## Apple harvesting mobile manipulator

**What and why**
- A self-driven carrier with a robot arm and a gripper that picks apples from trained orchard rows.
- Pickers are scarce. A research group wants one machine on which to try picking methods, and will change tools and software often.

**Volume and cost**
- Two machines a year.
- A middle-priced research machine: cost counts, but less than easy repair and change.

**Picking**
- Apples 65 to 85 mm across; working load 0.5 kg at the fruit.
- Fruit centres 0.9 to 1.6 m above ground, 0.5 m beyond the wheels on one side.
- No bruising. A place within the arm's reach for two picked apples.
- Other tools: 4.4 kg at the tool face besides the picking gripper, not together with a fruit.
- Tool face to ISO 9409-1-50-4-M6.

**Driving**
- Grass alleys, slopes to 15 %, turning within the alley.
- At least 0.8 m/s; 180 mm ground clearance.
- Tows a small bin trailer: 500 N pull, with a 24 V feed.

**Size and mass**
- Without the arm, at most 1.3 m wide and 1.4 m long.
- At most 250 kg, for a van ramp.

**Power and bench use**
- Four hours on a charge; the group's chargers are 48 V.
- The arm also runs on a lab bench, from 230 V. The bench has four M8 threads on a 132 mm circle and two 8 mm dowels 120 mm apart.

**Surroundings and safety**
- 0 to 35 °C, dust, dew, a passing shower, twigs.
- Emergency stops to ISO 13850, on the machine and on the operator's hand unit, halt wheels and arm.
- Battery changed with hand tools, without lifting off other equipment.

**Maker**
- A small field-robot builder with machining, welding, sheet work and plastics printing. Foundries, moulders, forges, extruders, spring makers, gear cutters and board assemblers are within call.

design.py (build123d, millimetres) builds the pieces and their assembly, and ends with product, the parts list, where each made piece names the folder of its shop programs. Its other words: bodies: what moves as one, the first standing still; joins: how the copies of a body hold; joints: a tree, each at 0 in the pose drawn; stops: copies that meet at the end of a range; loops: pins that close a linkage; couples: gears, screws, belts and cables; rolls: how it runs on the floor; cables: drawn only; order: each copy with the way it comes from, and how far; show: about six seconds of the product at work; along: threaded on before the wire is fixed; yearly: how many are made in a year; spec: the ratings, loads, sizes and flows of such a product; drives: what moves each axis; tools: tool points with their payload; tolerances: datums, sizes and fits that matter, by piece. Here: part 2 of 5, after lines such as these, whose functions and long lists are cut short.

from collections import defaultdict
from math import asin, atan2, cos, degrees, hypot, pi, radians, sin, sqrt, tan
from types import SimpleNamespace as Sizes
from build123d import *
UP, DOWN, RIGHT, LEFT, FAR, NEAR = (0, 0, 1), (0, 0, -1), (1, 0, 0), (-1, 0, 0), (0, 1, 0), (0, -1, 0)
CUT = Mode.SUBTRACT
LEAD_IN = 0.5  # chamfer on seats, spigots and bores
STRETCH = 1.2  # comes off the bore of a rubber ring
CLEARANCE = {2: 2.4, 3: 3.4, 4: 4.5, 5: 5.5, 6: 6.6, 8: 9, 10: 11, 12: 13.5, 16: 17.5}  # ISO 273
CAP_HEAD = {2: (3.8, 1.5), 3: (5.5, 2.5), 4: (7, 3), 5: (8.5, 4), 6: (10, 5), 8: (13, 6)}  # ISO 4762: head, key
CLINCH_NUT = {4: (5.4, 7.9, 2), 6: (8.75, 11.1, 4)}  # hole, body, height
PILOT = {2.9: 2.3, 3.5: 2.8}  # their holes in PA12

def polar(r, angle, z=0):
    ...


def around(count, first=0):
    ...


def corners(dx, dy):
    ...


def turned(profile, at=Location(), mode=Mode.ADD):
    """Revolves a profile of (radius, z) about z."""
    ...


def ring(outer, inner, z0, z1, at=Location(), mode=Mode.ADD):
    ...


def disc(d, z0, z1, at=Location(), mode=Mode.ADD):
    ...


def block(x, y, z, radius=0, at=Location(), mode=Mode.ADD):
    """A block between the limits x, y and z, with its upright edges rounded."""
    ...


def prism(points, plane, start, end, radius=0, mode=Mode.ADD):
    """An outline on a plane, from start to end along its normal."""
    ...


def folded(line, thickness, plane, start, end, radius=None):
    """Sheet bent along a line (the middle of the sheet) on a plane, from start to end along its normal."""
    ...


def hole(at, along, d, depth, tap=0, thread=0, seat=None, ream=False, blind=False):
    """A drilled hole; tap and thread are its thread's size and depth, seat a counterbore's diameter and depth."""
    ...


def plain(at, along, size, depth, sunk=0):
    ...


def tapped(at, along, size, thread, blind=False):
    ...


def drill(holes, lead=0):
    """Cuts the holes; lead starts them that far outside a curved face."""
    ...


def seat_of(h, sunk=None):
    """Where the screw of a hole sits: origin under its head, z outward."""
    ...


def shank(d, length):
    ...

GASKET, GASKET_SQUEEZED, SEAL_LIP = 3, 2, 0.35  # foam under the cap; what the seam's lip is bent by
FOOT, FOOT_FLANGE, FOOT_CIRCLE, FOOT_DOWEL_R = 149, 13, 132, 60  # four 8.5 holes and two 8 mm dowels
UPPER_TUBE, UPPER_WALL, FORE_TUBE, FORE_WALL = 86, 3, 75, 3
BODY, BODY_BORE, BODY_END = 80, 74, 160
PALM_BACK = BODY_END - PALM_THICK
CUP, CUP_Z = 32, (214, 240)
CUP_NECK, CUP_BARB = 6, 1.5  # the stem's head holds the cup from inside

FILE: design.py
def make_cup_stem():
    neck = CUP_Z[0] + CUP_NECK
    with BuildPart() as part:
        turned([(2.5, PALM_BACK - 14), (5, PALM_BACK - 14, LEAD_IN), (5, BODY_END), (7, BODY_END), (7, BODY_END + 4), (5, BODY_END + 4), (5, CUP_Z[0]), (4, CUP_Z[0]), (4, neck),
                (4 + CUP_BARB, neck), (4 + CUP_BARB, neck + 0.5), (3.3, neck + 4), (2.5, neck + 4)])
    return part.part


def make_suction_cup():
    foot, lip = CUP_Z
    folds = [(13, foot + 9), (9, foot + 12.5), (14, foot + 16), (9.5, foot + 19.5), (CUP / 2, lip)]
    with BuildPart() as part:
        turned([(3.85, foot), (9, foot), (9, foot + CUP_NECK), *folds, *[(r - 2, z) for r, z in folds[::-1]], (7, foot + CUP_NECK), (3.85, foot + CUP_NECK)])
    return part.part


# ---------------------------------------------------------------- wheels and drive: z outward along the axle

TYRE, TYRE_WIDTH, TYRE_CROWN, TYRE_SHOULDER = 540, 180, 15, 100
TREAD, TREAD_PITCHES, TREAD_GAP = 9, 28, 22
TREAD_ROWS = [(0, 22, 0, 0), (31, 26, 10, 0.5), (-31, 26, -10, 0.5), (65, 30, -8, 0), (-65, 30, 8, 0)]  # place, width, skew, shift in pitches
TRACK, WHEELBASE = 850, 640
AXLE_Z = TYRE / 2
BEAD, BEAD_WIDTH, RIM_FLANGE, RIM_WALL = 254, 140, 284, 3  # 10 x 5.5 inch rim
BEAD_GRIP = 5.2  # the tyre's beads are stretched onto it
WHEEL_CIRCLE, WHEEL_PILOT, RIM_DISC = 110, 60, (10, 14)  # 4 x M10 on 110
AXLE, AXLE_ENDS, AXLE_WASHER = 25, (130, 440), (34, 11, 3)  # its end bolt draws the hub against the outer bearing
HUB, HUB_FLANGE, HUB_BOSS, HUB_ENDS = 136, 16, 50, (356, 441)
BEARING_BOLTS, BEARING_HOLE, BEARING_FLANGE, BEARING_LENGTH = 99, 16, 14, 36  # UCFL205
CHAIN_PITCH, CHAIN_ROLLER, CHAIN_WIDTH, CHAIN_PLATE, TOOTH_WIDTH = 12.7, 8.6, 17, 3, 7.2  # ISO 606 08B-1
WHEEL_TEETH, PINION_TEETH, SPROCKET_X, CHAIN_OFFSET = 22, 13, 163, 12
SPROCKET_HUB, PINION_HUB, PINION_Z = 52, 40, (-29, 17)  # the first stops on the inner bearing, the pinion on its shaft's shoulder
MOTOR_X, MOTOR_Y, MOTOR_SHAFT, MOTOR_BOLT = 126, 63.5, 25, 32  # for chains of 58 and 78 links
KEY, KEY_SUNK, KEYWAY, MOTOR_KEY = (8, 7), 4, 3.3, 40  # DIN 6885 B
AXLE_KEYS = {"Sprocket key": (SPROCKET_X, 50), "Hub key": (395, 63)}  # middle and length
RIDER, RIDER_ARC, RIDER_Y, CHAIN_PLAY = (44, 22, 26), 40, 236, 1  # the chains' tensioners
RIDER_PLATE, RIDER_SLOT = 10, (-2, 59)  # lowest and highest place of the bolt over the axles: it takes up 27 mm of chain
MOTOR_BRACKET, MOTOR_BRACKET_WIDTH, MOTOR_FOOT, MOTOR_BRACKET_TOP, MOTOR_BRACKET_LIP = 6, 120, 70, 333, 45


def tyre_section(grow=0):
    """The carcass's outline as (radius, z), or one that much larger."""
    crown, half, bead = TYRE / 2 - TREAD + grow, TYRE_WIDTH / 2 + min(grow, 0), BEAD_WIDTH / 2 + min(grow, 0)
    across, toe = half - 14 + max(grow, 0) / 2, (BEAD - BEAD_GRIP) / 2
    shoulder = (crown - TYRE_SHOULDER + sqrt(TYRE_SHOULDER**2 - (across - TYRE_CROWN) ** 2), across)
    with BuildSketch() as section:
        with BuildLine():
            Polyline((toe, -bead), (toe, bead), (RIM_FLANGE / 2 + 2, bead))
            ThreePointArc((RIM_FLANGE / 2 + 2, bead), (BEAD / 2 + 68, half), shoulder)
            TangentArc((crown, TYRE_CROWN), shoulder, tangent=(0, 1))
            Line((crown, TYRE_CROWN), (crown, -TYRE_CROWN))
            TangentArc((crown, -TYRE_CROWN), (shoulder[0], -shoulder[1]), tangent=(0, -1))
            ThreePointArc((shoulder[0], -shoulder[1]), (BEAD / 2 + 68, -half), (RIM_FLANGE / 2 + 2, -bead))
            Line((RIM_FLANGE / 2 + 2, -bead), (toe, -bead))
        make_face()
    return section.sketch


def tread_gap(across, wide, skew):
    """The gap between two knobs of a row; its floor follows the carcass."""
    lean = degrees(asin(max(abs(across) - TYRE_CROWN, 0) / TYRE_SHOULDER)) * (1 if across > 0 else -1)
    floor = TYRE / 2 - TREAD + 0.5 - TYRE_SHOULDER * (1 - cos(radians(lean)))
    half, side = TREAD_GAP / 2, wide / 2 + 2
    with BuildPart() as part:
        prism([(-half - skew, across - side), (half - skew, across - side), (half + skew, across + side), (skew - half, across + side)], Plane.YZ, TYRE / 2 - 60, TYRE / 2 + 15)
        split(bisect_by=Plane((floor, 0, across), z_dir=(cos(radians(lean)), 0, sin(radians(lean)))))
    return part.part


def make_tyre():
    pitch = 360 / TREAD_PITCHES
    with BuildSketch() as section:
        for across, wide, _, _ in TREAD_ROWS:
            with Locations((TYRE / 2, across)):
                Rectangle(120, wide)
        add(tyre_section(TREAD), mode=Mode.INTERSECT)
        add(tyre_section())
        add(tyre_section(-6), mode=CUT)
    with BuildPart() as part:
        revolve(Plane.XZ * section.sketch, Axis.Z)
        gaps = [(tread_gap(*row), shift) for *row, shift in TREAD_ROWS]
        add([Rot(0, 0, pitch * (k + shift)) * gap for gap, shift in gaps for k in range(TREAD_PITCHES)], mode=CUT)
    return part.part


def wheel_bolts(z):
    return [polar(WHEEL_CIRCLE / 2, a, z) for a in around(4, 45)]


def make_rim():
    seat, half, well, t = BEAD / 2, BEAD_WIDTH / 2, BEAD / 2 - 16, RIM_WALL
    side = [(well, 24), (seat, 40), (seat, half), (RIM_FLANGE / 2, half), (RIM_FLANGE / 2, half + 8, 2), (seat - t, half + 6, 3), (seat - t, 42)]
    dish = [(well - t, 26), (HUB / 2 + 14, 26), (HUB / 2 + 4, RIM_DISC[1]), (WHEEL_PILOT / 2, RIM_DISC[1]), (WHEEL_PILOT / 2, RIM_DISC[0]), (HUB / 2 + 6, RIM_DISC[0]), (HUB / 2 + 16, 22), (well - t, 22)]
    with BuildPart() as part:
        turned([*side, *dish, (well - t, -26), *[(r, -z, *c) for r, z, *c in side[::-1]]])
        drill([*[plain(at, UP, 10, 4) for at in wheel_bolts(RIM_DISC[0])], *[hole(polar(95, a, 20), UP, 16, 8) for a in around(8)]])
    return part.part


def hub_profile():
    """z = 0 in the middle of the wheel."""
    (start, end), face = (x - TRACK / 2 for x in HUB_ENDS), RIM_DISC[0]
    return [(AXLE / 2, start, LEAD_IN), (HUB_BOSS / 2, start, 1), (HUB_BOSS / 2, face - HUB_FLANGE, 3), (HUB / 2, face - HUB_FLANGE, 1), (HUB / 2, face, LEAD_IN), (WHEEL_PILOT / 2 - 0.1, face),
            (WHEEL_PILOT / 2 - 0.1, end, 1), (AXLE / 2, end, LEAD_IN)]


def hub_holes():
    return [tapped(at, DOWN, 10, HUB_FLANGE) for at in wheel_bolts(RIM_DISC[0])]


def keyed_bore(d, z0, z1):
    disc(d, z0, z1, mode=CUT)
    block((0, d / 2 + KEYWAY), (-KEY[0] / 2, KEY[0] / 2), (z0, z1), mode=CUT)


def key_seat(d, z, length):
    with BuildSketch(Plane.YZ.offset(d / 2 - KEY_SUNK)) as seat:
        with Locations((0, z)):
            SlotCenterToCenter(length, KEY[0], rotation=90)
    extrude(seat.sketch, KEY[1], mode=CUT)


def make_key(d, length):
    """As it lies in a shaft of d, with z = 0 in its middle."""
    with BuildPart() as part:
        block((d / 2 - KEY_SUNK, d / 2 - KEY_SUNK + KEY[1]), (-KEY[0] / 2, KEY[0] / 2), (-length / 2, length / 2))
    return part.part


def make_wheel_hub():
    with BuildPart() as part:
        turned(hub_profile())
        keyed_bore(AXLE, *[x - TRACK / 2 for x in HUB_ENDS])
        drill(hub_holes())
    return part.part


def half_axle_profile(d=AXLE - 0.02):
    return [(0, AXLE_ENDS[0]), (d / 2, AXLE_ENDS[0], 1), (d / 2, AXLE_ENDS[1], 1), (0, AXLE_ENDS[1])]


def half_axle_holes():
    return [tapped((0, 0, AXLE_ENDS[1]), DOWN, 10, 20, blind=True)]


def make_half_axle():
    with BuildPart() as part:
        turned(half_axle_profile())
        for z, length in AXLE_KEYS.values():
            key_seat(AXLE, z, length)
        drill(half_axle_holes())
    return part.part


def make_bearing_housing():
    with BuildPart() as part:
        with BuildSketch():
            Circle(34)
            with GridLocations(0, BEARING_BOLTS, 1, 2):
                Circle(15.5)
            Polygon((15, 54), (-15, 54), (-32, 11), (-32, -11), (-15, -54), (15, -54), (32, -11), (32, 11), align=None)
        extrude(amount=BEARING_FLANGE)
        turned([(0, BEARING_FLANGE), (33, BEARING_FLANGE), (31, 27, 2), (0, 27)])
        disc(40, 0, 27, mode=CUT)
        drill([hole((0, side * BEARING_BOLTS / 2, 0), UP, BEARING_HOLE, BEARING_FLANGE) for side in (-1, 1)])
    return part.part


def insert_holes():
    return [hole(polar(17, a, BEARING_LENGTH - 5), polar(-1, a), 6, 17 - AXLE / 2 + 0.5) for a in (120, 240)]


def make_bearing_insert():
    with BuildPart() as part:
        turned([(AXLE / 2, 2), (17, 2), (17, 8), (19.95, 8), (19.95, 24), (17, 24), (17, BEARING_LENGTH), (AXLE / 2, BEARING_LENGTH)])
        drill(insert_holes())
    return part.part


def pitch_radius(teeth):
    return CHAIN_PITCH / 2 / sin(pi / teeth)


def tip_radius(teeth):
    return pitch_radius(teeth) + 2.8


def toothed_plate(teeth, z):
    with BuildSketch(Plane.XY.offset(z)) as plate:
        Circle(tip_radius(teeth))
        with PolarLocations(pitch_radius(teeth), teeth):
            Circle(CHAIN_ROLLER / 2, mode=CUT)
    extrude(plate.sketch, TOOTH_WIDTH / 2, both=True)


def sprocket_set_screw(hub, bore):
    """Opposite the key."""
    return hole((-hub / 2, 0, 0), RIGHT, 6, (hub - bore) / 2 + LEAD_IN)


def make_wheel_sprocket():
    half = SPROCKET_HUB / 2
    with BuildPart() as part:
        toothed_plate(WHEEL_TEETH, CHAIN_OFFSET)
        disc(HUB_BOSS, -half, half)
        keyed_bore(AXLE, -half, half)
        drill([sprocket_set_screw(HUB_BOSS, AXLE)])
    return part.part


def make_motor_sprocket():
    with BuildPart() as part:
        for z in (-CHAIN_OFFSET, CHAIN_OFFSET):
            toothed_plate(PINION_TEETH, z)
        disc(PINION_HUB, *PINION_Z)
        keyed_bore(MOTOR_SHAFT, *PINION_Z)
        drill([sprocket_set_screw(PINION_HUB, MOTOR_SHAFT)])
    return part.part


def taut_loop(radii, centres, grow):
    """The outline round a small circle at the origin and a large one along y."""
    small, large = (r + grow for r in radii)
    lean = (large - small) / centres
    across = sqrt(1 - lean * lean)
    a, b = (small * across, -small * lean), (large * across, centres - large * lean)
    with BuildSketch() as loop:
        with BuildLine():
            Line(a, b)
            ThreePointArc(b, (0, centres + large), (-b[0], b[1]))
            Line((-b[0], b[1]), (-a[0], a[1]))
            ThreePointArc((-a[0], a[1]), (0, -small), a)
        make_face()
    return loop.sketch


def make_chain(centres):
    tips = tip_radius(PINION_TEETH), tip_radius(WHEEL_TEETH)
    with BuildPart() as part:
        extrude(taut_loop(tips, centres, CHAIN_PLATE), CHAIN_WIDTH / 2, both=True)
        extrude(taut_loop(tips, centres, 0.02), TOOTH_WIDTH / 2 + 0.3, both=True, mode=CUT)
        extrude(taut_loop(tips, centres, -8), CHAIN_WIDTH, both=True, mode=CUT)
    return part.part


HOSE, TIE = 6, (4.8, 1.2)
TIES = {"Upper arm tie": (UPPER_TUBE, 15, (30, 215)), "Forearm tie": (FORE_TUBE, -45, (130,))}  # tube, angle round it, places along it


def make_hose_tie(d):
    """Round a tube and both air lines; its origin is on the thicker line."""
    (wide, t), radii, centres = TIE, (HOSE / 2, d / 2), (HOSE + d) / 2
    with BuildPart() as part:
        extrude(taut_loop(radii, centres, t), wide / 2, both=True)
        block((-4, 4), (centres + d / 2, centres + d / 2 + 5), (-4, 4), 1)
        extrude(taut_loop(radii, centres, 0), wide, both=True, mode=CUT)
    return part.part


def make_chain_rider():
    """Glides on the chain's upper strand; z along its bolt, x toward the chain."""
    length, high, wide = RIDER
    edge = high / 2 - RIDER_ARC + sqrt(RIDER_ARC**2 - length**2 / 4)
    with BuildPart() as part:
        with BuildSketch():
            with BuildLine():
                ThreePointArc((edge, -length / 2), (high / 2, 0), (edge, length / 2))
                Polyline((edge, length / 2), (-high / 2, 9), (-high / 2, -9), (edge, -length / 2))
            make_face()
            Circle(5.2, mode=CUT)
        extrude(amount=wide / 2, both=True)
    return part.part


def gearmotor_holes():
    return [hole((x, y, 0), DOWN, 6, 13, 6, 13) for x, y in corners(MOTOR_BOLT, MOTOR_BOLT)]


def make_gearmotor_case():
    with BuildPart() as part:
        block((-52, 52), (-52, 52), (-16, 0), 12)
        turned([(0, 4), (25, 4), (25, 0), (48, 0), (48, -85), (54, -85, 2), (54, -200, 2), (45, -200), (45, -250, 5), (0, -250)])
        disc(MOTOR_SHAFT + 0.1, -40, 4, mode=CUT)
        drill(gearmotor_holes())
    return part.part


def make_gearmotor_shaft():
    r, (shoulder, end) = MOTOR_SHAFT / 2 - 0.01, (SPROCKET_X - MOTOR_X + z for z in PINION_Z)
    with BuildPart() as part:
        turned([(0, -39.9), (r, -39.9), (r, 4.5), (r + 3, 4.5), (r + 3, shoulder), (r, shoulder), (r, end, 0.8), (0, end)])
        key_seat(MOTOR_SHAFT, (shoulder + end) / 2, MOTOR_KEY)
    return part.part


# ---------------------------------------------------------------- chassis: origin on the ground amid the wheels

TUB_X, TUB_Y, TUB_Z, TUB_WALL = 240, 400, (210, 500), 3
TUB_INSIDE, TUB_FLOOR = TUB_X - TUB_WALL, TUB_Z[0] + TUB_WALL
STUB, STUB_WALL, STUB_END, PAD = (160, 120), 4, 320, 12
BAR = (40, 10)
TRAY_BAR, TRAY_BAR_Y, TRAY_BAR_Z = (25, 25), 200, 320  # it also bears the chain riders, which lie on the taut strand in reverse
TRAY, TRAY_Z = (390, 720, 5), TRAY_BAR_Z + TRAY_BAR[1]
TRAY_TOP = TRAY_Z + TRAY[2]
DECK = 5
DECK_TOP = TUB_Z[1] + DECK
LID, LID_Y, LID_LAP, LID_SCREWS = (392, 192), -302, 14, [*corners(189, 76), (0, -89), (0, 89)]  # over the power units
STOP_RINGS = {4: (8, 4.3, GASKET_SQUEEZED), 6: (12, 6.4, GASKET_SQUEEZED)}  # round the screws, they set a gasket's squeeze
LID_TOP = DECK_TOP + GASKET_SQUEEZED + DECK
PROFILE, RAIL_X, RAIL_Y = 40, TUB_INSIDE - BAR[0] / 2, (-440, 560)
BEAM_Z = DECK_TOP + PROFILE
BEAM_TOP = BEAM_Z + PROFILE
ARM_X, ARM_Y, ARM_Z = 278, -110, 840
PEDESTAL, PEDESTAL_BOLT, PEDESTAL_BASE, PEDESTAL_TOP = 100, 25, 20, 25
PEDESTAL_Z = (BEAM_TOP + PEDESTAL_BASE, ARM_Z - PEDESTAL_TOP)
ARM_BEAM_X, ARM_BEAMS_Y, OUTER_BOLT_X = (-240, 360), (ARM_Y - 40, ARM_Y + 40), 345
CABINET_X, CABINET_Y, CABINET_Z = (-412, -172), (0, 462), (635, 960)
CABINET_BEAM_X, CABINET_BEAMS_Y, CABINET_BOLTS_X = (-432, 240), (32, 430), (-315, -255)
FAR_BEAM_X = (-330, 240)  # it ends short of the tyre
POST_X, POST_Y, POST, POST_TOP, POST_FOOT = -125, 530, 80, 1025, (146, 6)
DECK_BOLTS_Y = (-360, *ARM_BEAMS_Y, CABINET_BEAMS_Y[0], 360)
PANEL_Y, PANEL_X, PANEL_Z, PANEL_SHEET, PANEL_SPACER = -452, 230, (352, 455), 2, 50
PANEL_SCREWS = [(x, z) for x in (-105, 17, 139) for z in (374, 438)]
HITCH_BOLTS = [(x, z) for x in (-54, 54) for z in (266, 328)]
OUTLET_BOX_Y, OUTLET_BOX_Z = 20, 460
HITCH_BACKING = (440, (217, 345), 10)
TUB_VENT = (150, 420)  # y and z in the right side, and turned about the middle in the left
CABLE_HOLE = 34
# Sealed grommets in the near wall: place (x, z), and the leads (x, z, diameter) about it
WALL_GROMMETS = {"Isolator grommet": ((-62, 405), [(-5, 5, 7), (5, 5, 7), (-8, -4, 3), (-4, -10, 3), (5, -9, 3), (10, -3, 3)]),
                 "Wall grommet": ((100, 405), [(-7, -8, 3.5), (-7, -2, 3.5), (9, 6, 3), (9, 0, 3), (3, 1, 3)])}
OPENING, HATCH, HATCH_LAP, HATCH_SCREWS = (370, 144), 6, (20, 14), corners(195, 50)
# Two hatches in the floor for motors and chains, one in the far wall for the battery; z outward
HATCHES = [*[Plane((0, y, TUB_Z[0]), x_dir=RIGHT, z_dir=DOWN) for y in (-232, 232)], Plane((0, TUB_Y, 418), x_dir=LEFT, z_dir=FAR)]
OUTLET_BOX = (130, 50)


def both_sides(x, y):
    """A place on the right, and its twin on the left, turned about the middle."""
    return [(x, y), (-x, -y)]


def motor_foot_bolts():
    return [(MOTOR_X + x, MOTOR_Y + y) for x in (28, 58) for y in (-45, 45)]


def motor_lip_bolts():
    return [(TUB_INSIDE, MOTOR_Y + y, AXLE_Z + MOTOR_BOLT) for y in (-50, -16, 16, 50)]


def make_tub():
    """Floor and both end walls."""
    y, z = TUB_Y - TUB_WALL / 2, TUB_Z[0] + TUB_WALL / 2
    with BuildPart() as part:
        folded([(-y, TUB_Z[1]), (-y, z), (y, z), (y, TUB_Z[1])], TUB_WALL, Plane.YZ, -TUB_INSIDE, TUB_INSIDE)
        drill([plain((*at, TUB_Z[0]), UP, 6, TUB_WALL) for bolt in motor_foot_bolts() for at in both_sides(*bolt)])
        drill([hole((*at, TUB_Z[0]), UP, 8, TUB_WALL) for at in corners(100, TUB_Y - 30)])  # drains
        drill([*[plain((x, -TUB_Y, z), FAR, 10, TUB_WALL) for x, z in HITCH_BOLTS], *[hole((x, -TUB_Y, z), FAR, CABLE_HOLE, TUB_WALL) for (x, z), _ in WALL_GROMMETS.values()]])
        drill([plain((x, -TUB_Y, z), FAR, 4, TUB_WALL) for x, z in PANEL_SCREWS])
        with BuildSketch(*HATCHES):
            RectangleRounded(*OPENING, 4)
            with Locations(*HATCH_SCREWS):
                Circle(CLINCH_NUT[6][0] / 2)
        extrude(amount=-TUB_WALL, mode=CUT)
    return part.part


def hatch_outline():
    return [size + 2 * lap for size, lap in zip(OPENING, HATCH_LAP)]


def make_hatch():
    """Thick enough to squeeze its gasket between the screws at its ends."""
    with BuildPart() as part:
        with BuildSketch():
            RectangleRounded(*hatch_outline(), 10)
            with Locations(*HATCH_SCREWS):
                Circle(CLEARANCE[6] / 2, mode=CUT)
        extrude(amount=HATCH)
    return part.part


def flat_gasket(outline, opening, radius, screws, size):
    """Stuck under a cover that lies on z = 0."""
    with BuildPart() as part:
        with BuildSketch():
            RectangleRounded(*outline, radius)
            RectangleRounded(*opening, 4, mode=CUT)
            with Locations(*screws):
                Circle(STOP_RINGS[size][0] / 2, mode=CUT)
        extrude(amount=-GASKET)
    return part.part


def make_hatch_gasket():
    return flat_gasket(hatch_outline(), OPENING, 10, HATCH_SCREWS, 6)


def fan_opening(at):
    with Locations(at):
        Circle(FAN / 2 - 3, mode=CUT)
        with GridLocations(2 * FAN_SCREWS, 2 * FAN_SCREWS, 2, 2):
            Circle(2, mode=CUT)


def side_plate(outlet):
    with BuildPart() as part:
        with BuildSketch(Plane.YZ.offset(TUB_INSIDE)) as plate:
            with Locations((0, sum(TUB_Z) / 2)):
                Rectangle(2 * TUB_Y, TUB_Z[1] - TUB_Z[0])
            fillet(plate.vertices().group_by(Axis.Y)[0], 2 * TUB_WALL)
            with Locations((-WHEELBASE / 2, AXLE_Z), (WHEELBASE / 2, AXLE_Z)):
                Circle(20, mode=CUT)
                with GridLocations(BEARING_BOLTS, 0, 2, 1):  # room for the bearing bolts' tips
                    Circle(7, mode=CUT)
            fan_opening(TUB_VENT)
        extrude(amount=TUB_WALL)
        drill([plain(at, RIGHT, 6, TUB_WALL) for at in motor_lip_bolts()])
        if outlet:
            drill([hole((TUB_INSIDE, -OUTLET_BOX_Y, OUTLET_BOX_Z), RIGHT, 16.3, TUB_WALL), *[plain((TUB_INSIDE, x - OUTLET_BOX_Y, OUTLET_BOX_Z), RIGHT, 4, TUB_WALL) for x, _ in ears(OUTLET_BOX)]])
    return part.part


def make_side_plate():
    return side_plate(outlet=False)


def make_outlet_side_plate():
    return side_plate(outlet=True)


def make_axle_stub():
    with BuildPart() as part:
        block((-STUB[1] / 2, STUB[1] / 2), (-STUB[0] / 2, STUB[0] / 2), (TUB_X, STUB_END), 2 * STUB_WALL)
        block((STUB_WALL - STUB[1] / 2, STUB[1] / 2 - STUB_WALL), (STUB_WALL - STUB[0] / 2, STUB[0] / 2 - STUB_WALL), (TUB_X, STUB_END), STUB_WALL, mode=CUT)
    return part.part


def bearing_pad_taps():
    return [tapped((0, side * BEARING_BOLTS / 2, 0), DOWN, 12, PAD) for side in (-1, 1)]


def make_bearing_pad():
    x, y = STUB[1] / 2 - STUB_WALL - 0.05, STUB[0] / 2 - STUB_WALL - 0.05
    with BuildPart() as part:
        block((-x, x), (-y, y), (-PAD, 0), STUB_WALL + 0.5)
        drill([hole((0, 0, 0), DOWN, 40, PAD), *bearing_pad_taps()])
    return part.part


def top_bar_taps():
    """Mirrored, so that the bar fits either way round."""
    return [tapped((0, y, BAR[1]), DOWN, 8, BAR[1]) for y in sorted({side * y for y in DECK_BOLTS_Y for side in (-1, 1)})]


def make_top_bar():
    with BuildPart() as part:
        block((-BAR[0] / 2, BAR[0] / 2), (TUB_WALL - TUB_Y, TUB_Y - TUB_WALL), (0, BAR[1]))
        drill(top_bar_taps())
    return part.part


TRAY_BOLT_X = 188


def tray_bar_taps():
    return [tapped((x, 0, TRAY_BAR[1]), DOWN, 6, 12, blind=True) for x in (-TRAY_BOLT_X, TRAY_BOLT_X)]


def make_tray_bar():
    with BuildPart() as part:
        block((-TUB_INSIDE, TUB_INSIDE), (-TRAY_BAR[0] / 2, TRAY_BAR[0] / 2), (0, TRAY_BAR[1]))
        drill(tray_bar_taps())
    return part.part


def make_rider_plate():
    """Hangs from a tray bar beside a chain; x from the bar's middle toward the wheel, y = 0 at the axles' height."""
    slot, half, under, (low, high) = RIDER_Y - TRAY_BAR_Y, TRAY_BAR[0] / 2, TRAY_BAR_Z - AXLE_Z, RIDER_SLOT
    with BuildPart() as part:
        with BuildSketch():
            Polygon((-half, under), (slot - 16, low - 15), (slot + 16, low - 15), (slot + 16, high + 14), (half, high + 14), (half, under), align=None)
            with Locations((slot, (low + high) / 2)):
                SlotCenterToCenter(high - low, CLEARANCE[10], rotation=90, mode=CUT)
        extrude(amount=RIDER_PLATE / 2, both=True)
    return part.part


def motor_screw_holes():
    """With two in the lip for the key to the upper screws."""
    keyholes = [hole((TUB_INSIDE, MOTOR_Y + y, AXLE_Z + MOTOR_BOLT), LEFT, 11, MOTOR_BRACKET) for y in (-MOTOR_BOLT, MOTOR_BOLT)]
    return [*[plain((MOTOR_X, MOTOR_Y + y, AXLE_Z + z), RIGHT, 6, MOTOR_BRACKET) for y, z in corners(MOTOR_BOLT, MOTOR_BOLT)], *keyholes]


def motor_bracket_taps():
    return [*[tapped((*at, TUB_FLOOR), UP, 6, MOTOR_BRACKET) for at in motor_foot_bolts()], *[tapped(at, LEFT, 6, MOTOR_BRACKET) for at in motor_lip_bolts()]]


def make_motor_bracket():
    """Stands on the floor and reaches over the chains to the side plate."""
    t = MOTOR_BRACKET
    web, lip, foot, top = MOTOR_X + t / 2, TUB_INSIDE - t / 2, TUB_FLOOR + t / 2, MOTOR_BRACKET_TOP - t / 2
    with BuildPart() as part:
        folded([(lip, MOTOR_BRACKET_TOP - MOTOR_BRACKET_LIP), (lip, top), (web, top), (web, foot), (MOTOR_X + MOTOR_FOOT, foot)], t, Plane.XZ, -MOTOR_Y - MOTOR_BRACKET_WIDTH / 2, -MOTOR_Y + MOTOR_BRACKET_WIDTH / 2)
        drill([hole((MOTOR_X, MOTOR_Y, AXLE_Z), RIGHT, 50.5, t), *motor_screw_holes(), *motor_bracket_taps()])
    return part.part


# Bought units: size with their fixing ears, and place on the tray or the deck's lid
# All on the tray but the inverter stand under the lid; plugged holes in the deck reach the inverter's screws
TRAY_UNITS = {"Inverter": ((300, 150, 85), (0, -109)), "Wheel controller": ((150, 85, 40), (115, -308)), "Contactor": ((80, 50, 60), (-25, -308)), "Breaker block": ((110, 50, 35), (-135, -308)),
              "Converter": ((160, 45, 45), (-102, -241)), "Fuse block": ((80, 45, 35), (20, -241)), "Safety relay": ((120, 45, 90), (122, -241))}
DECK_UNITS = {"Vision computer": ((260, 160, 75), (-52, -298)), "Vacuum ejector": ((90, 30, 50), (140, -330)), "Air regulator": ((80, 45, 100), (140, -230))}
COMPRESSOR, COMPRESSOR_AT, RECEIVER, RECEIVER_AT = (200, 100, 145), (-70, 165), (110, 200), (70, 165)
BATTERY, BATTERY_Y, STRAP, STRAPS_Y, STRAP_FOOT = (330, 350, 135), 175, (25, 2), (70, 280), 22
BATTERY_END, POLE_X, POLE_Z, POLE_LENGTH = BATTERY_Y + BATTERY[1] / 2, 60, 110, 10
FUSE, FUSE_BAR, FUSE_REACH, BATTERY_HANDLE = (28, 26), (22, 3), 40, (140, 38, 55)
POLE_WASHER = (18, 8.4, 2)  # DIN 6796, pressed flat
BATTERY_STOP, STOP_BOLT, BUFFER, BUFFER_X, BUFFER_Z, BUFFER_SQUEEZE = (200, 32, 3), (80, 20), 30, 140, 385, 0.7
LINING, LINING_SQUEEZED, TRAY_CABLE_HOLE, TRAY_CABLE_HOLES = 6, 4.5, 14, [(27, -285), (27, -335)]
EAR_INSET, EAR_THICK = 7, 3


def ears(size, at=(0, 0)):
    """Two fixing holes on a small unit, four on a wide one."""
    x, y = size[0] / 2 - EAR_INSET, size[1] / 2 - EAR_INSET
    return [(at[0] + dx, at[1] + dy) for dx, dy in (corners(x, y) if size[1] > 120 else [(-x, -y * (size[1] > 60)), (x, y * (size[1] > 60))])]


def unit_base(size):
    block((-size[0] / 2, size[0] / 2), (-size[1] / 2, size[1] / 2), (0, EAR_THICK), 3)
    drill([plain((*at, 0), UP, 4, EAR_THICK) for at in ears(size)])


def make_unit(size, fins=0):
    """A cased unit on a base with fixing ears."""
    x, y, high = size[0] / 2 - 2 * EAR_INSET, size[1] / 2, size[2]
    with BuildPart() as part:
        unit_base(size)
        block((-x, x), (-y, y), (EAR_THICK, high), 3)
        if fins:
            with Locations((0, 0, high)):
                with GridLocations(0, 2 * y / (fins + 1), 1, fins):
                    Box(2 * x, y / (fins + 1), 16, mode=CUT)
    return part.part


def make_compressor():
    length, wide, high = COMPRESSOR
    with BuildPart() as part:
        unit_base(COMPRESSOR)
        block((-60, 60), (-30, 30), (EAR_THICK, 25))
        disc(wide - 10, -length / 2 + 20, length / 2 - 20, at=Pos(0, 0, 55) * Rot(0, 90, 0))
        for k in range(5):
            block((20, 80), (-30, 30), (high - 5 - 9 * k, high - 9 * k), 8)
        disc(46, 55, high, at=Pos(50, 0, 0))
    return part.part


def make_receiver():
    d, length = RECEIVER
    with BuildPart() as part:
        unit_base((length + 20, 50))
        block((-60, 60), (-20, 20), (EAR_THICK, 14))
        turned([(0, 10 - length / 2), (d / 2, 10 - length / 2, 22), (d / 2, length / 2 - 10, 22), (0, length / 2 - 10)], Pos(0, 0, d / 2 + 6) * Rot(0, 90, 0))
    return part.part


def pole_holes():
    return [hole((x, BATTERY[1] / 2 + POLE_LENGTH, POLE_Z), NEAR, 8, 14) for x in (-POLE_X, POLE_X)]


def make_battery():
    with BuildPart() as part:
        block((-BATTERY[0] / 2, BATTERY[0] / 2), (-BATTERY[1] / 2, BATTERY[1] / 2), (0, BATTERY[2]), 8)
        chamfer(part.edges().group_by(Axis.Z)[-1], 3)
        for h in pole_holes():
            disc(20, -POLE_LENGTH, 0, at=seat_of(h))
        span, reach, z = BATTERY_HANDLE
        end = BATTERY[1] / 2
        folded([(-span / 2, end), (-span / 2, end + reach), (span / 2, end + reach), (span / 2, end)], 8, Plane.XY, z - 11, z + 11)
        drill(pole_holes())
    return part.part


def make_main_fuse():
    """Only its link bar lies under the pole's bolt; the fuse sits beside that on an insulated stud, under a cover."""
    (size, high), (wide, thick) = FUSE, FUSE_BAR
    with BuildPart() as part:
        block((-wide / 2, FUSE_REACH), (-wide / 2, wide / 2), (0, thick), 2)
        block((FUSE_REACH - size / 2, FUSE_REACH + size / 2), (-size / 2, size / 2), (0, high), 3)
        drill([plain((0, 0, 0), UP, 8, thick)])
    return part.part


def make_pole_cap():
    """Stretched over a pole bolt's head; z = 0 under its washer."""
    grip, washer = (CAP_HEAD[8][0] - STRETCH) / 2, POLE_WASHER[2] + 0.3
    with BuildPart() as part:
        turned([(9.3, 0.2), (11.5, 0.2), (11.5, 5), (9, 13, 1), (0, 13), (0, 10.5), (grip, 10.5), (grip, washer, 1), (9.3, washer)])
    return part.part


def make_battery_stop():
    """Its face is y = 0; the slots let it be set against the battery."""
    length, leg, t = BATTERY_STOP
    with BuildPart() as part:
        folded([(-leg, t / 2), (-t / 2, t / 2), (-t / 2, leg)], t, Plane.YZ, -length / 2, length / 2)
        with BuildSketch():
            with Locations(*[(x, -STOP_BOLT[1]) for x in (-STOP_BOLT[0], STOP_BOLT[0])]):
                SlotCenterToCenter(3, CLEARANCE[4], rotation=90)
        extrude(amount=t, mode=CUT)
    return part.part


def make_battery_buffer():
    """z = 0 on the hatch."""
    length = TUB_Y + GASKET_SQUEEZED - BATTERY_END + BUFFER_SQUEEZE
    with BuildPart() as part:
        turned([(0, 0), (BUFFER / 2, 0), (BUFFER / 2, length, 3), (0, length)])
    return part.part


def strap_bolts():
    return [side * (BATTERY[0] / 2 + LINING_SQUEEZED + STRAP_FOOT - 7) for side in (-1, 1)]

def make_battery_strap():
    """The battery slides through it on the lining, whose foam takes up 1.5 mm more or less of the case."""
    wide, t = STRAP
    y, top = BATTERY[0] / 2 + LINING_SQUEEZED + t / 2, BATTERY[2] + LINING_SQUEEZED + t / 2
    with BuildPart() as part:
        folded([(-y - STRAP_FOOT, t / 2), (-y, t / 2), (-y, top), (y, top), (y, t / 2), (y + STRAP_FOOT, t / 2)], t, Plane.YZ, -wide / 2, wide / 2)
        drill([plain((0, y, 0), UP, 4, t) for y in strap_bolts()])
    return part.part


def make_strap_lining():
    y, top = BATTERY[0] / 2 + LINING_SQUEEZED - LINING / 2, BATTERY[2] + LINING_SQUEEZED - LINING / 2
    with BuildPart() as part:
        folded([(-y, 10), (-y, top), (y, top), (y, 10)], LINING, Plane.YZ, -STRAP[0] / 2, STRAP[0] / 2, 0.5)
    return part.part


def stop_bolts():
    return [(x, BATTERY_END - BATTERY[1] - STOP_BOLT[1]) for x in (-STOP_BOLT[0], STOP_BOLT[0])]


def tray_taps():
    places = [*[at for size, place in TRAY_UNITS.values() for at in ears(size, place)], *[(x, y) for x in strap_bolts() for y in STRAPS_Y], *stop_bolts()]
    return [tapped((*at, TRAY[2]), DOWN, 4, TRAY[2]) for at in places]


def make_tray():
    with BuildPart() as part:
        block((-TRAY[0] / 2, TRAY[0] / 2), (-TRAY[1] / 2, TRAY[1] / 2), (0, TRAY[2]), 8)
        drill([*[plain((*at, 0), UP, 6, TRAY[2]) for at in corners(TRAY_BOLT_X, TRAY_BAR_Y)], *[hole((*at, 0), UP, TRAY_CABLE_HOLE, TRAY[2]) for at in TRAY_CABLE_HOLES], *tray_taps()])
    return part.part


# Hoops that carry the cloth: place along the row, their feet's floor, corners (x, z) between the feet, and straps (leg, way along it)
HOOPS = {
    "Front hoop": (-387, BEAM_Z, [(-324, 585), (-293, 624), (-186, 663), (84, 698), (184, 694), (303, 648), (406, 585)], [(3, 15), (7, 90)]),
    "Middle hoop": (-285, BEAM_Z, [(-331, 585), (-313, 623), (-232, 660), (-158, 747), (130, 804), (205, 775), (315, 695), (415, 585)], [(2, 14), (8, 116)]),
    "Near hoop": (-195, DECK_TOP, [(-150, 803), (135, 792)], [(2, 259)]),
    "Far hoop": (300, DECK_TOP, [(-110, 776), (150, 720)], [(2, 165), (2, 229)]),
}
HOOP_STRIP, HOOP_FOOT, HOOP_BEND, RAIL_FOOT, COVER_STRAP = (20, 3), 30, 6, (200, 250), (15, 1.5)
RAIL_HOOPS, DECK_HOOPS = ([name for name, (_, z, *_) in HOOPS.items() if z == floor] for floor in (BEAM_Z, DECK_TOP))
DECK_CABLE_HOLES, DECK_LEADS = [(-151, ARM_Y), (-109, ARM_Y)], [(-8, 0, 5), (0, 0, 5), (8, 0, 3)]
DRIVER_HOLE = 9


def hoop_bolts(name):
    y, _, ((left, _), *_, (right, _)), _ = HOOPS[name]
    return [(-RAIL_X, y), (RAIL_X, y)] if name in RAIL_HOOPS else [(left - HOOP_FOOT + 8, y), (right + HOOP_FOOT - 8, y)]


def hoop_line(name):
    """Those on the rails reach out over the tyres, and hold the hem up off them."""
    _, floor, top, _ = HOOPS[name]
    left, right = ([-x for x in RAIL_FOOT], RAIL_FOOT[::-1]) if name in RAIL_HOOPS else ((top[0][0] - HOOP_FOOT, top[0][0]), (top[-1][0], top[-1][0] + HOOP_FOOT))
    return [*[(x, floor + HOOP_STRIP[1] / 2) for x in left], *top, *[(x, floor + HOOP_STRIP[1] / 2) for x in right]]


def hoop_holes(name):
    return [plain((*at, HOOPS[name][1]), UP, 6 if name in RAIL_HOOPS else 4, HOOP_STRIP[1]) for at in hoop_bolts(name)]


def hoop(name):
    y, (wide, t) = HOOPS[name][0], HOOP_STRIP
    with BuildPart() as part:
        folded(hoop_line(name), t, Plane.XZ, -y - wide / 2, -y + wide / 2, HOOP_BEND)
        drill(hoop_holes(name))
    return part.part


def make_front_hoop():
    return hoop("Front hoop")


def make_middle_hoop():
    return hoop("Middle hoop")


def make_near_hoop():
    return hoop("Near hoop")


def make_far_hoop():
    return hoop("Far hoop")


def make_cover_strap():
    """Sewn into the cloth and shut round a hoop, which runs along z."""
    (wide, thick), (length, t) = HOOP_STRIP, COVER_STRAP
    with BuildPart() as part:
        block((-wide / 2 - t, wide / 2 + t), (-thick / 2 - t, thick / 2 + t), (-length / 2, length / 2), 0.4)
        block((-wide / 2, wide / 2), (-thick / 2, thick / 2), (-length / 2, length / 2), mode=CUT)
    return part.part


def lengthwise(size, at):
    """The ears of a unit that lies along y."""
    return [(at[0] - y, at[1] + x) for x, y in ears(size)]


def deck_taps():
    places = [*[(x, LID_Y + y) for x, y in LID_SCREWS], *lengthwise(COMPRESSOR, COMPRESSOR_AT), *lengthwise((RECEIVER[1] + 20, 50), RECEIVER_AT), *[at for name in DECK_HOOPS for at in hoop_bolts(name)]]
    return [tapped((*at, DECK), DOWN, 4, DECK) for at in places]


def make_deck():
    with BuildPart() as part:
        block((-TUB_X, TUB_X), (-TUB_Y, TUB_Y), (0, DECK), 4)
        x, y = (size / 2 - LID_LAP for size in LID)
        block((-x, x), (LID_Y - y, LID_Y + y), (0, DECK), 4, mode=CUT)
        drill([hole((*at, 0), UP, DRIVER_HOLE, DECK) for at in ears(*TRAY_UNITS["Inverter"])])
        drill([*[plain((x, y, 0), UP, 8, DECK) for x in (-RAIL_X, RAIL_X) for y in DECK_BOLTS_Y], *[hole((*at, 0), UP, CABLE_HOLE, DECK) for at in DECK_CABLE_HOLES], *deck_taps()])
    return part.part


def deck_lid_holes():
    units = [tapped((*at, DECK), DOWN, 4, DECK) for size, place in DECK_UNITS.values() for at in ears(size, place)]
    return [*[plain((x, LID_Y + y, DECK), DOWN, 4, DECK) for x, y in LID_SCREWS], *units]


def make_deck_lid():
    """Lifts out between the rails with the units that stand on it."""
    with BuildPart() as part:
        block((-LID[0] / 2, LID[0] / 2), (LID_Y - LID[1] / 2, LID_Y + LID[1] / 2), (0, DECK), 6)
        drill(deck_lid_holes())
    return part.part


def make_lid_gasket():
    return flat_gasket(LID, [size - 2 * LID_LAP for size in LID], 6, LID_SCREWS, 4)


def slotted_outline(size, slots):
    """A square extrusion's outline, with 8 mm T-slots at these places along each side."""
    half = size / 2
    tee = [(half, -4), (half - 3, -4), (half - 3, -10), (half - 6.5, -10), (half - 12, -4.5)]
    side = [(half, 2 - half), *[(x, y + at) for at in slots for x, y in tee + [(x, -y) for x, y in tee[::-1]]], (half, half - 2)]
    return [(x * c - y * s, x * s + y * c) for c, s in ((1, 0), (0, 1), (-1, 0), (0, -1)) for x, y in side]


PROFILE_CORE, PEDESTAL_CORE = 6.8, 40


def profile_bar(ends, holes):
    """A length of 40 x 40 profile along x, standing on z = 0."""
    with BuildPart() as part:
        prism([(y, z + PROFILE / 2) for y, z in slotted_outline(PROFILE, [0])], Plane.YZ, *ends)
        drill([hole((ends[0], 0, PROFILE / 2), RIGHT, PROFILE_CORE, ends[1] - ends[0]), *holes])
    return part.part


def cross_holes(places):
    return [plain((x, 0, PROFILE), DOWN, 8, PROFILE) for x in places]


def rail_holes():
    return cross_holes([*DECK_BOLTS_Y, CABINET_BEAMS_Y[1], POST_Y])


def arm_beam_holes():
    return cross_holes([-RAIL_X, RAIL_X, OUTER_BOLT_X])


def cabinet_beam_holes():
    return cross_holes([-RAIL_X, RAIL_X, *CABINET_BOLTS_X])


def post_bolts():
    return [POST_X + side * (POST_FOOT[0] / 2 - 14) for side in (-1, 1)]


def post_beam_holes():
    return cross_holes([-RAIL_X, RAIL_X, *post_bolts()])


def make_rail():
    return profile_bar(RAIL_Y, rail_holes())


def make_arm_beam():
    return profile_bar(ARM_BEAM_X, arm_beam_holes())


def make_cabinet_beam():
    return profile_bar(CABINET_BEAM_X, cabinet_beam_holes())


def make_far_cabinet_beam():
    return profile_bar(FAR_BEAM_X, cabinet_beam_holes())


def make_post_beam():
    return profile_bar((-TUB_X, TUB_X), post_beam_holes())


def pedestal_taps():
    ends = [(0, UP), (PEDESTAL_Z[1] - PEDESTAL_Z[0], DOWN)]
    return [tapped((*at, z), way, 8, 23, blind=True) for z, way in ends for at in corners(PEDESTAL_BOLT, PEDESTAL_BOLT)]


def make_pedestal():
    length = PEDESTAL_Z[1] - PEDESTAL_Z[0]
    with BuildPart() as part:
        prism(slotted_outline(PEDESTAL, [-PEDESTAL_BOLT, PEDESTAL_BOLT]), Plane.XY, 0, length)
        drill([hole((0, 0, 0), UP, PEDESTAL_CORE, length), *[hole((*at, 0), UP, PROFILE_CORE, length) for at in corners(PEDESTAL_BOLT, PEDESTAL_BOLT)], *pedestal_taps()])
    return part.part


def pedestal_base_holes():
    return [*[plain((*at, 0), UP, 8, PEDESTAL_BASE, sunk=9) for at in corners(PEDESTAL_BOLT, PEDESTAL_BOLT)],
            *[plain((x - ARM_X, y - ARM_Y, PEDESTAL_BASE), DOWN, 8, PEDESTAL_BASE) for x in (RAIL_X, OUTER_BOLT_X) for y in ARM_BEAMS_Y]]


def make_pedestal_base():
    with BuildPart() as part:
        block((RAIL_X - 13 - ARM_X, ARM_BEAM_X[1] - ARM_X), (-60, 60), (0, PEDESTAL_BASE), 6)
        drill(pedestal_base_holes())
    return part.part


def pedestal_top_profile():
    return [(PEDESTAL_CORE / 2, -PEDESTAL_TOP), (FOOT / 2, -PEDESTAL_TOP, 1), (FOOT / 2, 0, 1), (PEDESTAL_CORE / 2, 0)]


def pedestal_top_holes():
    return [*[plain((*at, 0), DOWN, 8, PEDESTAL_TOP, sunk=14) for at in corners(PEDESTAL_BOLT, PEDESTAL_BOLT)], *[tapped(polar(FOOT_CIRCLE / 2, a), DOWN, 8, 19, blind=True) for a in around(4, 45)],
            *[hole(polar(FOOT_DOWEL_R, a), DOWN, 8, 10, ream=True, blind=True) for a in (90, 270)]]


def make_pedestal_top():
    with BuildPart() as part:
        turned(pedestal_top_profile())
        drill(pedestal_top_holes())
    return part.part


# ---------------------------------------------------------------- scoop and arm plug, beside the pedestal

SCOOP, SCOOP_LENGTH, SCOOP_WALL, SCOOP_SLOPE = 152, 200, 3, 10
SCOOP_PAD, SCOOP_DRAIN = 6, 6
SCOOP_AT = Pos(534, -160, 668) * Rot(-SCOOP_SLOPE, 0, 0)
PEDESTAL_NEAR, PEDESTAL_RIGHT = ARM_Y - PEDESTAL / 2, ARM_X + PEDESTAL / 2
SCOOP_PLATE, SCOOP_PLATE_Z, SCOOP_BLOCK = 5, (648, 716), 48
PLUG_X, PLUG_Z, PLUG = 404, (632, 696), 32


def scoop_plate_holes():
    y = PEDESTAL_NEAR - SCOOP_PLATE
    return [*[plain((ARM_X + x, y, 698), FAR, 6, SCOOP_PLATE) for x in (-PEDESTAL_BOLT, PEDESTAL_BOLT)], *[hole((PEDESTAL_RIGHT + 8, y, z), FAR, 4, SCOOP_PLATE) for z in (660, 704)]]


def make_scoop_plate():
    with BuildPart() as part:
        prism([(x, z) for x, z in zip((ARM_X - 46, PEDESTAL_RIGHT + 16, PEDESTAL_RIGHT + 16, ARM_X - 46), sorted(SCOOP_PLATE_Z * 2))], Plane.XZ, -PEDESTAL_NEAR, SCOOP_PLATE - PEDESTAL_NEAR, 4)
        drill(scoop_plate_holes())
    return part.part


def plug_screws():
    return [hole((PLUG_X + x, PEDESTAL_NEAR - 3, 655), FAR, 3.2, 3) for x in (-21, 21)]


def make_scoop():
    """A half-round pan for two apples, dished at both ends, on an arm from the pedestal."""
    r, end, lying = SCOOP / 2, SCOOP_LENGTH - 6, SCOOP_AT * Rot(-90, 0, 0)
    with BuildPart() as part:
        turned([(0, -6), (r - 14, -6), (r, 6), (r, end - 6), (r - 14, end + 6), (0, end + 6)], lying)
        block((-r - 6, r + 6), (-7, SCOOP_LENGTH + 1), (-3, 0), 5, SCOOP_AT)
        block((-r - 10, r + 10), (-10, SCOOP_LENGTH + 4), (0, r + 1), at=SCOOP_AT, mode=CUT)
        block((PEDESTAL_RIGHT + 0.5, PEDESTAL_RIGHT + SCOOP_BLOCK), (PEDESTAL_NEAR, PEDESTAL_NEAR + 36), SCOOP_PLATE_Z, 3)
        block((PEDESTAL_RIGHT + 10, SCOOP_AT.position.X - r + 14), (PEDESTAL_NEAR, PEDESTAL_NEAR + 22), (638, 663))
        turned([(0, SCOOP_WALL - 6), (r - 15, SCOOP_WALL - 6), (r - SCOOP_WALL, 8), (r - SCOOP_WALL, end - 8), (r - 15, SCOOP_LENGTH - SCOOP_WALL), (0, SCOOP_LENGTH - SCOOP_WALL)], lying, CUT)
        disc(SCOOP_DRAIN, -r - 1, -r + 10, SCOOP_AT * Pos(0, end - 12), CUT)
        drill([*[hole(h.at, FAR, PILOT[3.5], 22) for h in scoop_plate_holes()[2:]], *[hole(h.at, FAR, PILOT[2.9], 15) for h in plug_screws()]])
    return part.part


def make_scoop_pad():
    """A sheet of foam, stuck into the pan up to the drain."""
    r = SCOOP / 2 - SCOOP_WALL
    with BuildPart() as part:
        ring(2 * r, 2 * (r - SCOOP_PAD), 10, SCOOP_LENGTH - 24, Rot(-90, 0, 0))
        split(bisect_by=Plane.XY.offset(-4), keep=Keep.BOTTOM)
    return part.part


def make_slot_nut():
    with BuildPart() as part:
        prism([(-9.5, 0), (9.5, 0), (9.5, 3), (4.3, 8), (-4.3, 8), (-9.5, 3)], Plane.XY, -11, 11)
        drill([hole((0, 0, 0), FAR, 6, 8)])
    return part.part


def make_arm_plug():
    """A mated pair of round connectors on a fixing flange."""
    with BuildPart() as part:
        turned([(0, PLUG_Z[0]), (9, PLUG_Z[0]), (PLUG / 2 - 2, PLUG_Z[0] + 10), (PLUG / 2 - 2, 656), (PLUG / 2, 656), (PLUG / 2, 686), (8, PLUG_Z[1]), (0, PLUG_Z[1])], Pos(PLUG_X, PEDESTAL_NEAR - PLUG / 2 - 1))
        block((PLUG_X - 26, PLUG_X + 26), (PEDESTAL_NEAR - 3, PEDESTAL_NEAR), (649, 661))
        block((PLUG_X - 8, PLUG_X + 8), (PEDESTAL_NEAR - 8, PEDESTAL_NEAR), (649, 661))
        drill(plug_screws())
    return part.part


# ---------------------------------------------------------------- switch panel and hitch, on the near end

# Controls: place (x, z), thread, and the profile (radius, height) of what stands out.
CONTROLS = {
    "Stop button": ((180, 420), 16, [(11, 0), (11, 12), (17, 12), (17, 20), (11, 26)]),
    "Start button": ((180, 381), 16, [(11, 0), (11, 3), (8, 5)]),
    "Lamp button": ((103, 406), 16, [(13, 0), (13, 4), (9, 7)]),
    "Charging socket": ((58, 400), 22, [(16, 0), (16, 6), (18, 6), (18, 24), (13, 28)]),
    "Isolator": ((-62, 404), 22, [(22, 0), (20, 8), (10, 12), (10, 18)]),
    "Reset button": ((-139, 379), 16, [(12, 0), (12, 3), (9, 5)]),
    "Data socket": ((-183, 379), 16, [(11, 0), (11, 3), (8, 3), (8, 12)]),
    "Battery gauge": ((-152, 418), 16, [(9, 0), (9, 4)]),
}


def make_control(name):
    """z = 0 on the panel's face."""
    _, thread, knob = CONTROLS[name]
    with BuildPart() as part:
        turned([(0, -28), (thread / 2 - 1, -28), (thread / 2 - 1, -14), (thread / 2, -14), (thread / 2, 0), *knob, (0, knob[-1][1])])
        if name == "Battery gauge":
            block((-26, 34), (-13, 13), (0, 5), 2)
            block((-21, 19), (-9, 9), (4, 5), mode=CUT)
            for y in (-6, 6):
                disc(7, 5, 7, at=Pos(27, y))
        if name == "Isolator":
            block((-20, 20), (-4, 4), (12, 26), 3, Rot(0, 0, 15))
        if name == "Charging socket":  # the cap's tether
            block((-80, -10), (9, 13), (18, 21), at=Rot(0, 0, 22))
        if name == "Data socket":  # its dust cap hangs on a strap
            block((-11, -7), (-36, 4), (4, 6))
            disc(20, 4, 14, at=Pos(-9, -42))
    return part.part


def make_switch_panel():
    t, (z0, z1), rim = PANEL_SHEET, PANEL_Z, PANEL_Y + PANEL_SPACER - 4
    face, corner = PANEL_Y + t / 2, (50, 28)
    outline = [(2 * t - PANEL_X, z0 + 2 * t), (PANEL_X - 2 * t, z0 + 2 * t), (PANEL_X - 2 * t, z1 - corner[1]), (PANEL_X - corner[0], z1 - 2 * t), (corner[0] - PANEL_X, z1 - 2 * t), (2 * t - PANEL_X, z1 - corner[1])]
    with BuildPart() as part:
        prism(outline, Plane.XZ, -PANEL_Y - t, -PANEL_Y)
        folded([(rim, z0 + t / 2), (face, z0 + t / 2), (face, z1 - t / 2), (rim, z1 - t / 2)], t, Plane.YZ, corner[0] - PANEL_X, PANEL_X - corner[0])
        folded([(t / 2 - PANEL_X, rim), (t / 2 - PANEL_X, face), (PANEL_X - t / 2, face), (PANEL_X - t / 2, rim)], t, Plane.XY, z0 + 2 * t, z1 - corner[1])
        drill([*[hole((x, PANEL_Y, z), FAR, thread + 0.3, t) for (x, z), thread, _ in CONTROLS.values()], *[plain((x, PANEL_Y, z), FAR, 4, t) for x, z in PANEL_SCREWS]])
    return part.part


HITCH_PLATE, HITCH_TUBE, HITCH_TUBE_Z, HITCH_REACH = (140, 96, 10), (60, 4), 300, 75
DROP_PLATE_Z, EYE_Z = (205, 335), 226
DROP_Y = -TUB_Y - HITCH_PLATE[2] - HITCH_REACH
LEAD_SOCKET = (20, 30, 13)  # its barrel's diameter and length, and how far that stands off the plate


def make_hitch_plate():
    wide, high, t = HITCH_PLATE
    with BuildPart() as part:
        with BuildSketch(Plane.XZ.offset(TUB_Y)):
            with Locations((0, sum(z for _, z in HITCH_BOLTS) / 4)):
                RectangleRounded(wide, high, 10)
            with Locations(*HITCH_BOLTS):
                Circle(CLEARANCE[10] / 2, mode=CUT)
        extrude(amount=t)
    return part.part


def make_hitch_backing():
    """Welded inside the near wall; it carries the hitch's pull out to the sides and down to the floor."""
    wide, (z0, z1), t = HITCH_BACKING
    with BuildPart() as part:
        with BuildSketch(Plane.XZ.offset(TUB_Y - TUB_WALL - t)):
            with Locations((0, (z0 + z1) / 2)):
                RectangleRounded(wide, z1 - z0, 6)
            with Locations(*HITCH_BOLTS):
                Circle(CLEARANCE[10] / 2, mode=CUT)
        extrude(amount=t)
    return part.part


def make_hitch_tube():
    size, wall = HITCH_TUBE
    with BuildPart() as part:
        block((-size / 2, size / 2), (-size / 2, size / 2), (0, HITCH_REACH), 2 * wall)
        block((wall - size / 2, size / 2 - wall), (wall - size / 2, size / 2 - wall), (0, HITCH_REACH), wall, mode=CUT)
    return part.part


def drop_plate_taps():
    return [tapped((-HITCH_TUBE[0] / 2 - 2, DROP_Y - HITCH_PLATE[2] / 2, z), RIGHT, 4, 9, blind=True) for z in (238, 268)]


def make_drop_plate():
    half, t = HITCH_TUBE[0] / 2 + 2, HITCH_PLATE[2]
    with BuildPart() as part:
        prism([(-half, DROP_PLATE_Z[0]), (half, DROP_PLATE_Z[0]), (half, DROP_PLATE_Z[1]), (-half, DROP_PLATE_Z[1])], Plane.XZ, -DROP_Y, t - DROP_Y, 8)
        drill([*[plain((0, DROP_Y, z), NEAR, 16, t) for z in (EYE_Z, 256, 286, 314)], *drop_plate_taps()])
    return part.part


def make_towing_eye():
    """z = 0 on the plate."""
    with BuildPart() as part:
        shank(16, 34)
        turned([(0, 0), (17, 0), (17, 5), (10, 16), (0, 16)])
        with Locations(Pos(0, 0, 44) * Rot(90, 0, 0)):
            Torus(31, 8)
    return part.part


def make_lead_socket():
    """Takes the lead of a towed bin; z = 0 on the plate's edge."""
    d, length, off = LEAD_SOCKET
    with BuildPart() as part:
        block((-26, 26), (-9, 9), (0, 4), 4)
        disc(d, -length / 2, length / 2, at=Pos(0, 0, off) * Rot(90, 0, 0))
        drill([plain((x, 0, 0), UP, 4, 4) for x in (-15, 15)])
    return part.part


# ---------------------------------------------------------------- cloth cover

CLOTH, HEM_Z, SKIRT_TOP = 1, BEAM_TOP, 600
SKIRT_Y, SKIRT_X, SKIRT_Z = -480, 235, 478
FLAP_END, FLAP_Z = (322, -398), 405
EYELET, EYELET_BORE, EYELET_BARREL = 68, 42, 44
EYELETS_X, EYELET_Z, FLAP_EYELET = 115, 528, (70, 486)
FLAP_LENGTH = hypot(FLAP_END[0] - SKIRT_X, FLAP_END[1] - SKIRT_Y)
FLAP_ANGLE = degrees(atan2(FLAP_END[1] - SKIRT_Y, FLAP_END[0] - SKIRT_X))
# The drape, row by row along y: x of the left hem, seven points (x, z) over the top, x of the right hem.
DRAPE = [
    (SKIRT_Y, -SKIRT_X, [(x, SKIRT_TOP) for x in (-215, -160, -85, 0, 90, 165, 215)], SKIRT_X),
    (-462, -254, [(-234, 608), (-174, 622), (-92, 626), (0, 626), (100, 626), (186, 622), (246, 608)], 270),
    (-430, -290, [(-268, 616), (-200, 644), (-110, 656), (0, 660), (110, 664), (215, 654), (305, 620)], 345),
    (-385, -342, [(-320, 628), (-228, 660), (-130, 690), (0, 708), (130, 720), (245, 696), (370, 632)], 436),
    (-330, -342, [(-326, 640), (-232, 676), (-150, 728), (0, 762), (140, 786), (245, 742), (375, 650)], 430),
    (-280, -336, [(-318, 634), (-218, 672), (-170, 768), (0, 804), (150, 824), (245, 764), (355, 672)], 422),
    (-240, -328, [(-308, 626), (-208, 668), (-178, 800), (0, 808), (135, 812), (215, 776), (305, 690)], 400),
    (-205, -320, [(-296, 620), (-202, 664), (-180, 818), (-20, 806), (110, 804), (172, 790), (215, 700)], 262),
    (-175, -312, [(-284, 616), (-196, 660), (-176, 824), (-30, 800), (90, 798), (160, 790), (188, 700)], 197),
    (-110, -296, [(-262, 610), (-186, 654), (-170, 822), (-30, 790), (80, 784), (160, 776), (186, 700)], 197),
    (-60, -255, [(-222, 612), (-176, 662), (-160, 812), (-30, 782), (80, 774), (160, 766), (186, 695)], 197),
    (-20, -168, [(-165, 630), (-161, 700), (-150, 800), (-30, 772), (80, 764), (160, 756), (186, 690)], 197),
    (40, -166, [(-163, 630), (-159, 695), (-146, 782), (-30, 758), (80, 750), (160, 744), (186, 685)], 199),
    (150, -166, [(-163, 630), (-158, 690), (-140, 756), (-30, 738), (80, 730), (160, 724), (188, 675)], 203),
    (245, -166, [(-162, 635), (-154, 700), (-130, 772), (-20, 748), (85, 728), (165, 720), (190, 672)], 207),
    (300, -166, [(-160, 640), (-148, 725), (-118, 822), (0, 768), (90, 738), (168, 732), (192, 675)], 209),
    (360, -164, [(-158, 635), (-146, 698), (-116, 760), (0, 738), (90, 720), (165, 712), (190, 665)], 207),
    (405, -160, [(-152, 622), (-138, 654), (-108, 686), (0, 682), (90, 676), (160, 668), (186, 638)], 202),
    (440, -152, [(-144, 604), (-130, 628), (-100, 648), (0, 644), (90, 638), (152, 630), (178, 606)], 192),
]
CREASES = [((-200, -450), (-150, -200), 7), ((-90, -440), (-140, -220), -6), ((215, -460), (105, -270), 6), ((-60, -330), (110, -345), -5), ((-300, -400), (-190, -330), 6), ((-120, -150), (120, 20), 5), ((140, -475), (40, -400), 4)]  # from, to, height
CREASE_WIDTH = 20


def rounded_off(points):
    """Cuts a polyline's corners; its ends stay."""
    return [points[0], *[p for a, b in zip(points, points[1:]) for p in (a * 0.75 + b * 0.25, a * 0.25 + b * 0.75)][1:-1], points[-1]]


def creased(p):
    rise = 0
    for start, end, high in CREASES:
        a, run = Vector(start), Vector(end) - Vector(start)
        along = min(max((Vector(p.X, p.Y) - a).dot(run) / run.length**2, 0), 1)
        off = (Vector(p.X, p.Y) - a - run * along).length / CREASE_WIDTH
        rise += high * sin(pi * along) / (1 + off**2) ** 2
    return p + Vector(0, 0, rise * min((p.Z - HEM_Z) / 40, (p.Y - SKIRT_Y) / 40, 1))


def drape():
    """The cloth's outer and inner line at each station along y."""
    rows = [rounded_off(rounded_off([Vector(x, y, z) for x, z in [(left, HEM_Z), *top, (right, HEM_Z)]])) for y, left, top, right in DRAPE]
    rows = [[creased(p) for p in row] for row in zip(*[rounded_off([*column[:-1], (column[-2] + column[-1] * 2) / 3, column[-1]]) for column in zip(*rows)])]
    for row, before, after in zip(rows, rows[:1] + rows, rows[1:] + rows[-1:]):
        inner = []
        for p, left, right, back, ahead in zip(row, row[:1] + row, row[1:] + row[-1:], before, after):
            normal = (right - left).cross(ahead - back).normalized()
            if p in (row[0], row[-1]):  # the hem is cut level
                normal = Vector(normal.X, normal.Y).normalized() / 1.2
            way = Vector(normal.X, 0, normal.Z)
            inner.append(p - way * CLOTH / way.dot(normal))
        yield row, inner


def arch(points):
    return Edge.make_spline(points, parameters=list(range(len(points))))


def make_cover():
    with BuildPart() as part:
        add(Solid.make_loft([Wire([arch(outer), Edge.make_line(outer[-1], inner[-1]), arch(inner[::-1]), Edge.make_line(inner[0], outer[0])]) for outer, inner in drape()]))
    return part.part


def make_skirt():
    with BuildPart() as part:
        prism([(-SKIRT_X, SKIRT_Z), (SKIRT_X, SKIRT_Z), *[(p.X, p.Z) for p in next(drape())[0][::-1] if abs(p.X) > 130]], Plane.XZ, -SKIRT_Y, CLOTH - SKIRT_Y)
        drill([hole((x, SKIRT_Y, EYELET_Z), NEAR, EYELET_BARREL, CLOTH) for x in (-EYELETS_X, EYELETS_X)])
    return part.part


def make_flap():
    """Its seam with the skirt is x = 0."""
    with BuildPart() as part:
        prism([(0, SKIRT_Z), (FLAP_LENGTH, FLAP_Z), (FLAP_LENGTH, HEM_Z), (0, HEM_Z)], Plane.XZ, -CLOTH / 2, CLOTH / 2)
        drill([hole((FLAP_EYELET[0], -CLOTH / 2, FLAP_EYELET[1]), FAR, EYELET_BARREL, CLOTH)])
    return part.part


def make_eyelet():
    """z = 0 on the cloth's face."""
    with BuildPart() as part:
        turned([(EYELET_BORE / 2, -CLOTH - 2), (EYELET_BARREL / 2, -CLOTH - 2), (EYELET_BARREL / 2, 0), (EYELET / 2, 0), (EYELET / 2 - 2, 2.2), (EYELET / 2 - 6, 3), (EYELET_BORE / 2 + 2, 2.6), (EYELET_BORE / 2, 1)])
    return part.part


# ---------------------------------------------------------------- cabinet and pendant: the door faces -x

CABINET_SHEET, FRAME_RIM = 1.5, 22
CABINET_MIDDLE = sum(CABINET_Y) / 2
FRAME_X = CABINET_X[0] - CABINET_SHEET
DOOR_X, DOOR_FLANGE = -438, 14
CABINET_FOOT, CABINET_FOOT_X = (40, CABINET_Z[0] - BEAM_TOP, 2), (-405, -235)
VENT, VENT_THICK, VENT_AT, VENT_BLADES = 144, 14, (-244, 876), 6
FAN, FAN_THICK, FAN_SCREWS = 120, 25, 52.5
HANDLE_X, HANDLE_SPAN, HANDLE_HIGH, HANDLE_FOOT = -292, 132, 50, 13
GLANDS = [(-330, y) for y in (90, 130, 170, 210, 250, 290)]  # pendant, arm, mains, data, stop in, stop out
WALL_SCREWS = [(y, CABINET_Z[1] - 16) for y in (CABINET_Y[0] + 20, CABINET_Y[1] - 20)]  # shut the holes in its back that it could hang by
LOCK_AT, DOOR_SWING = (424, 800), 92.7
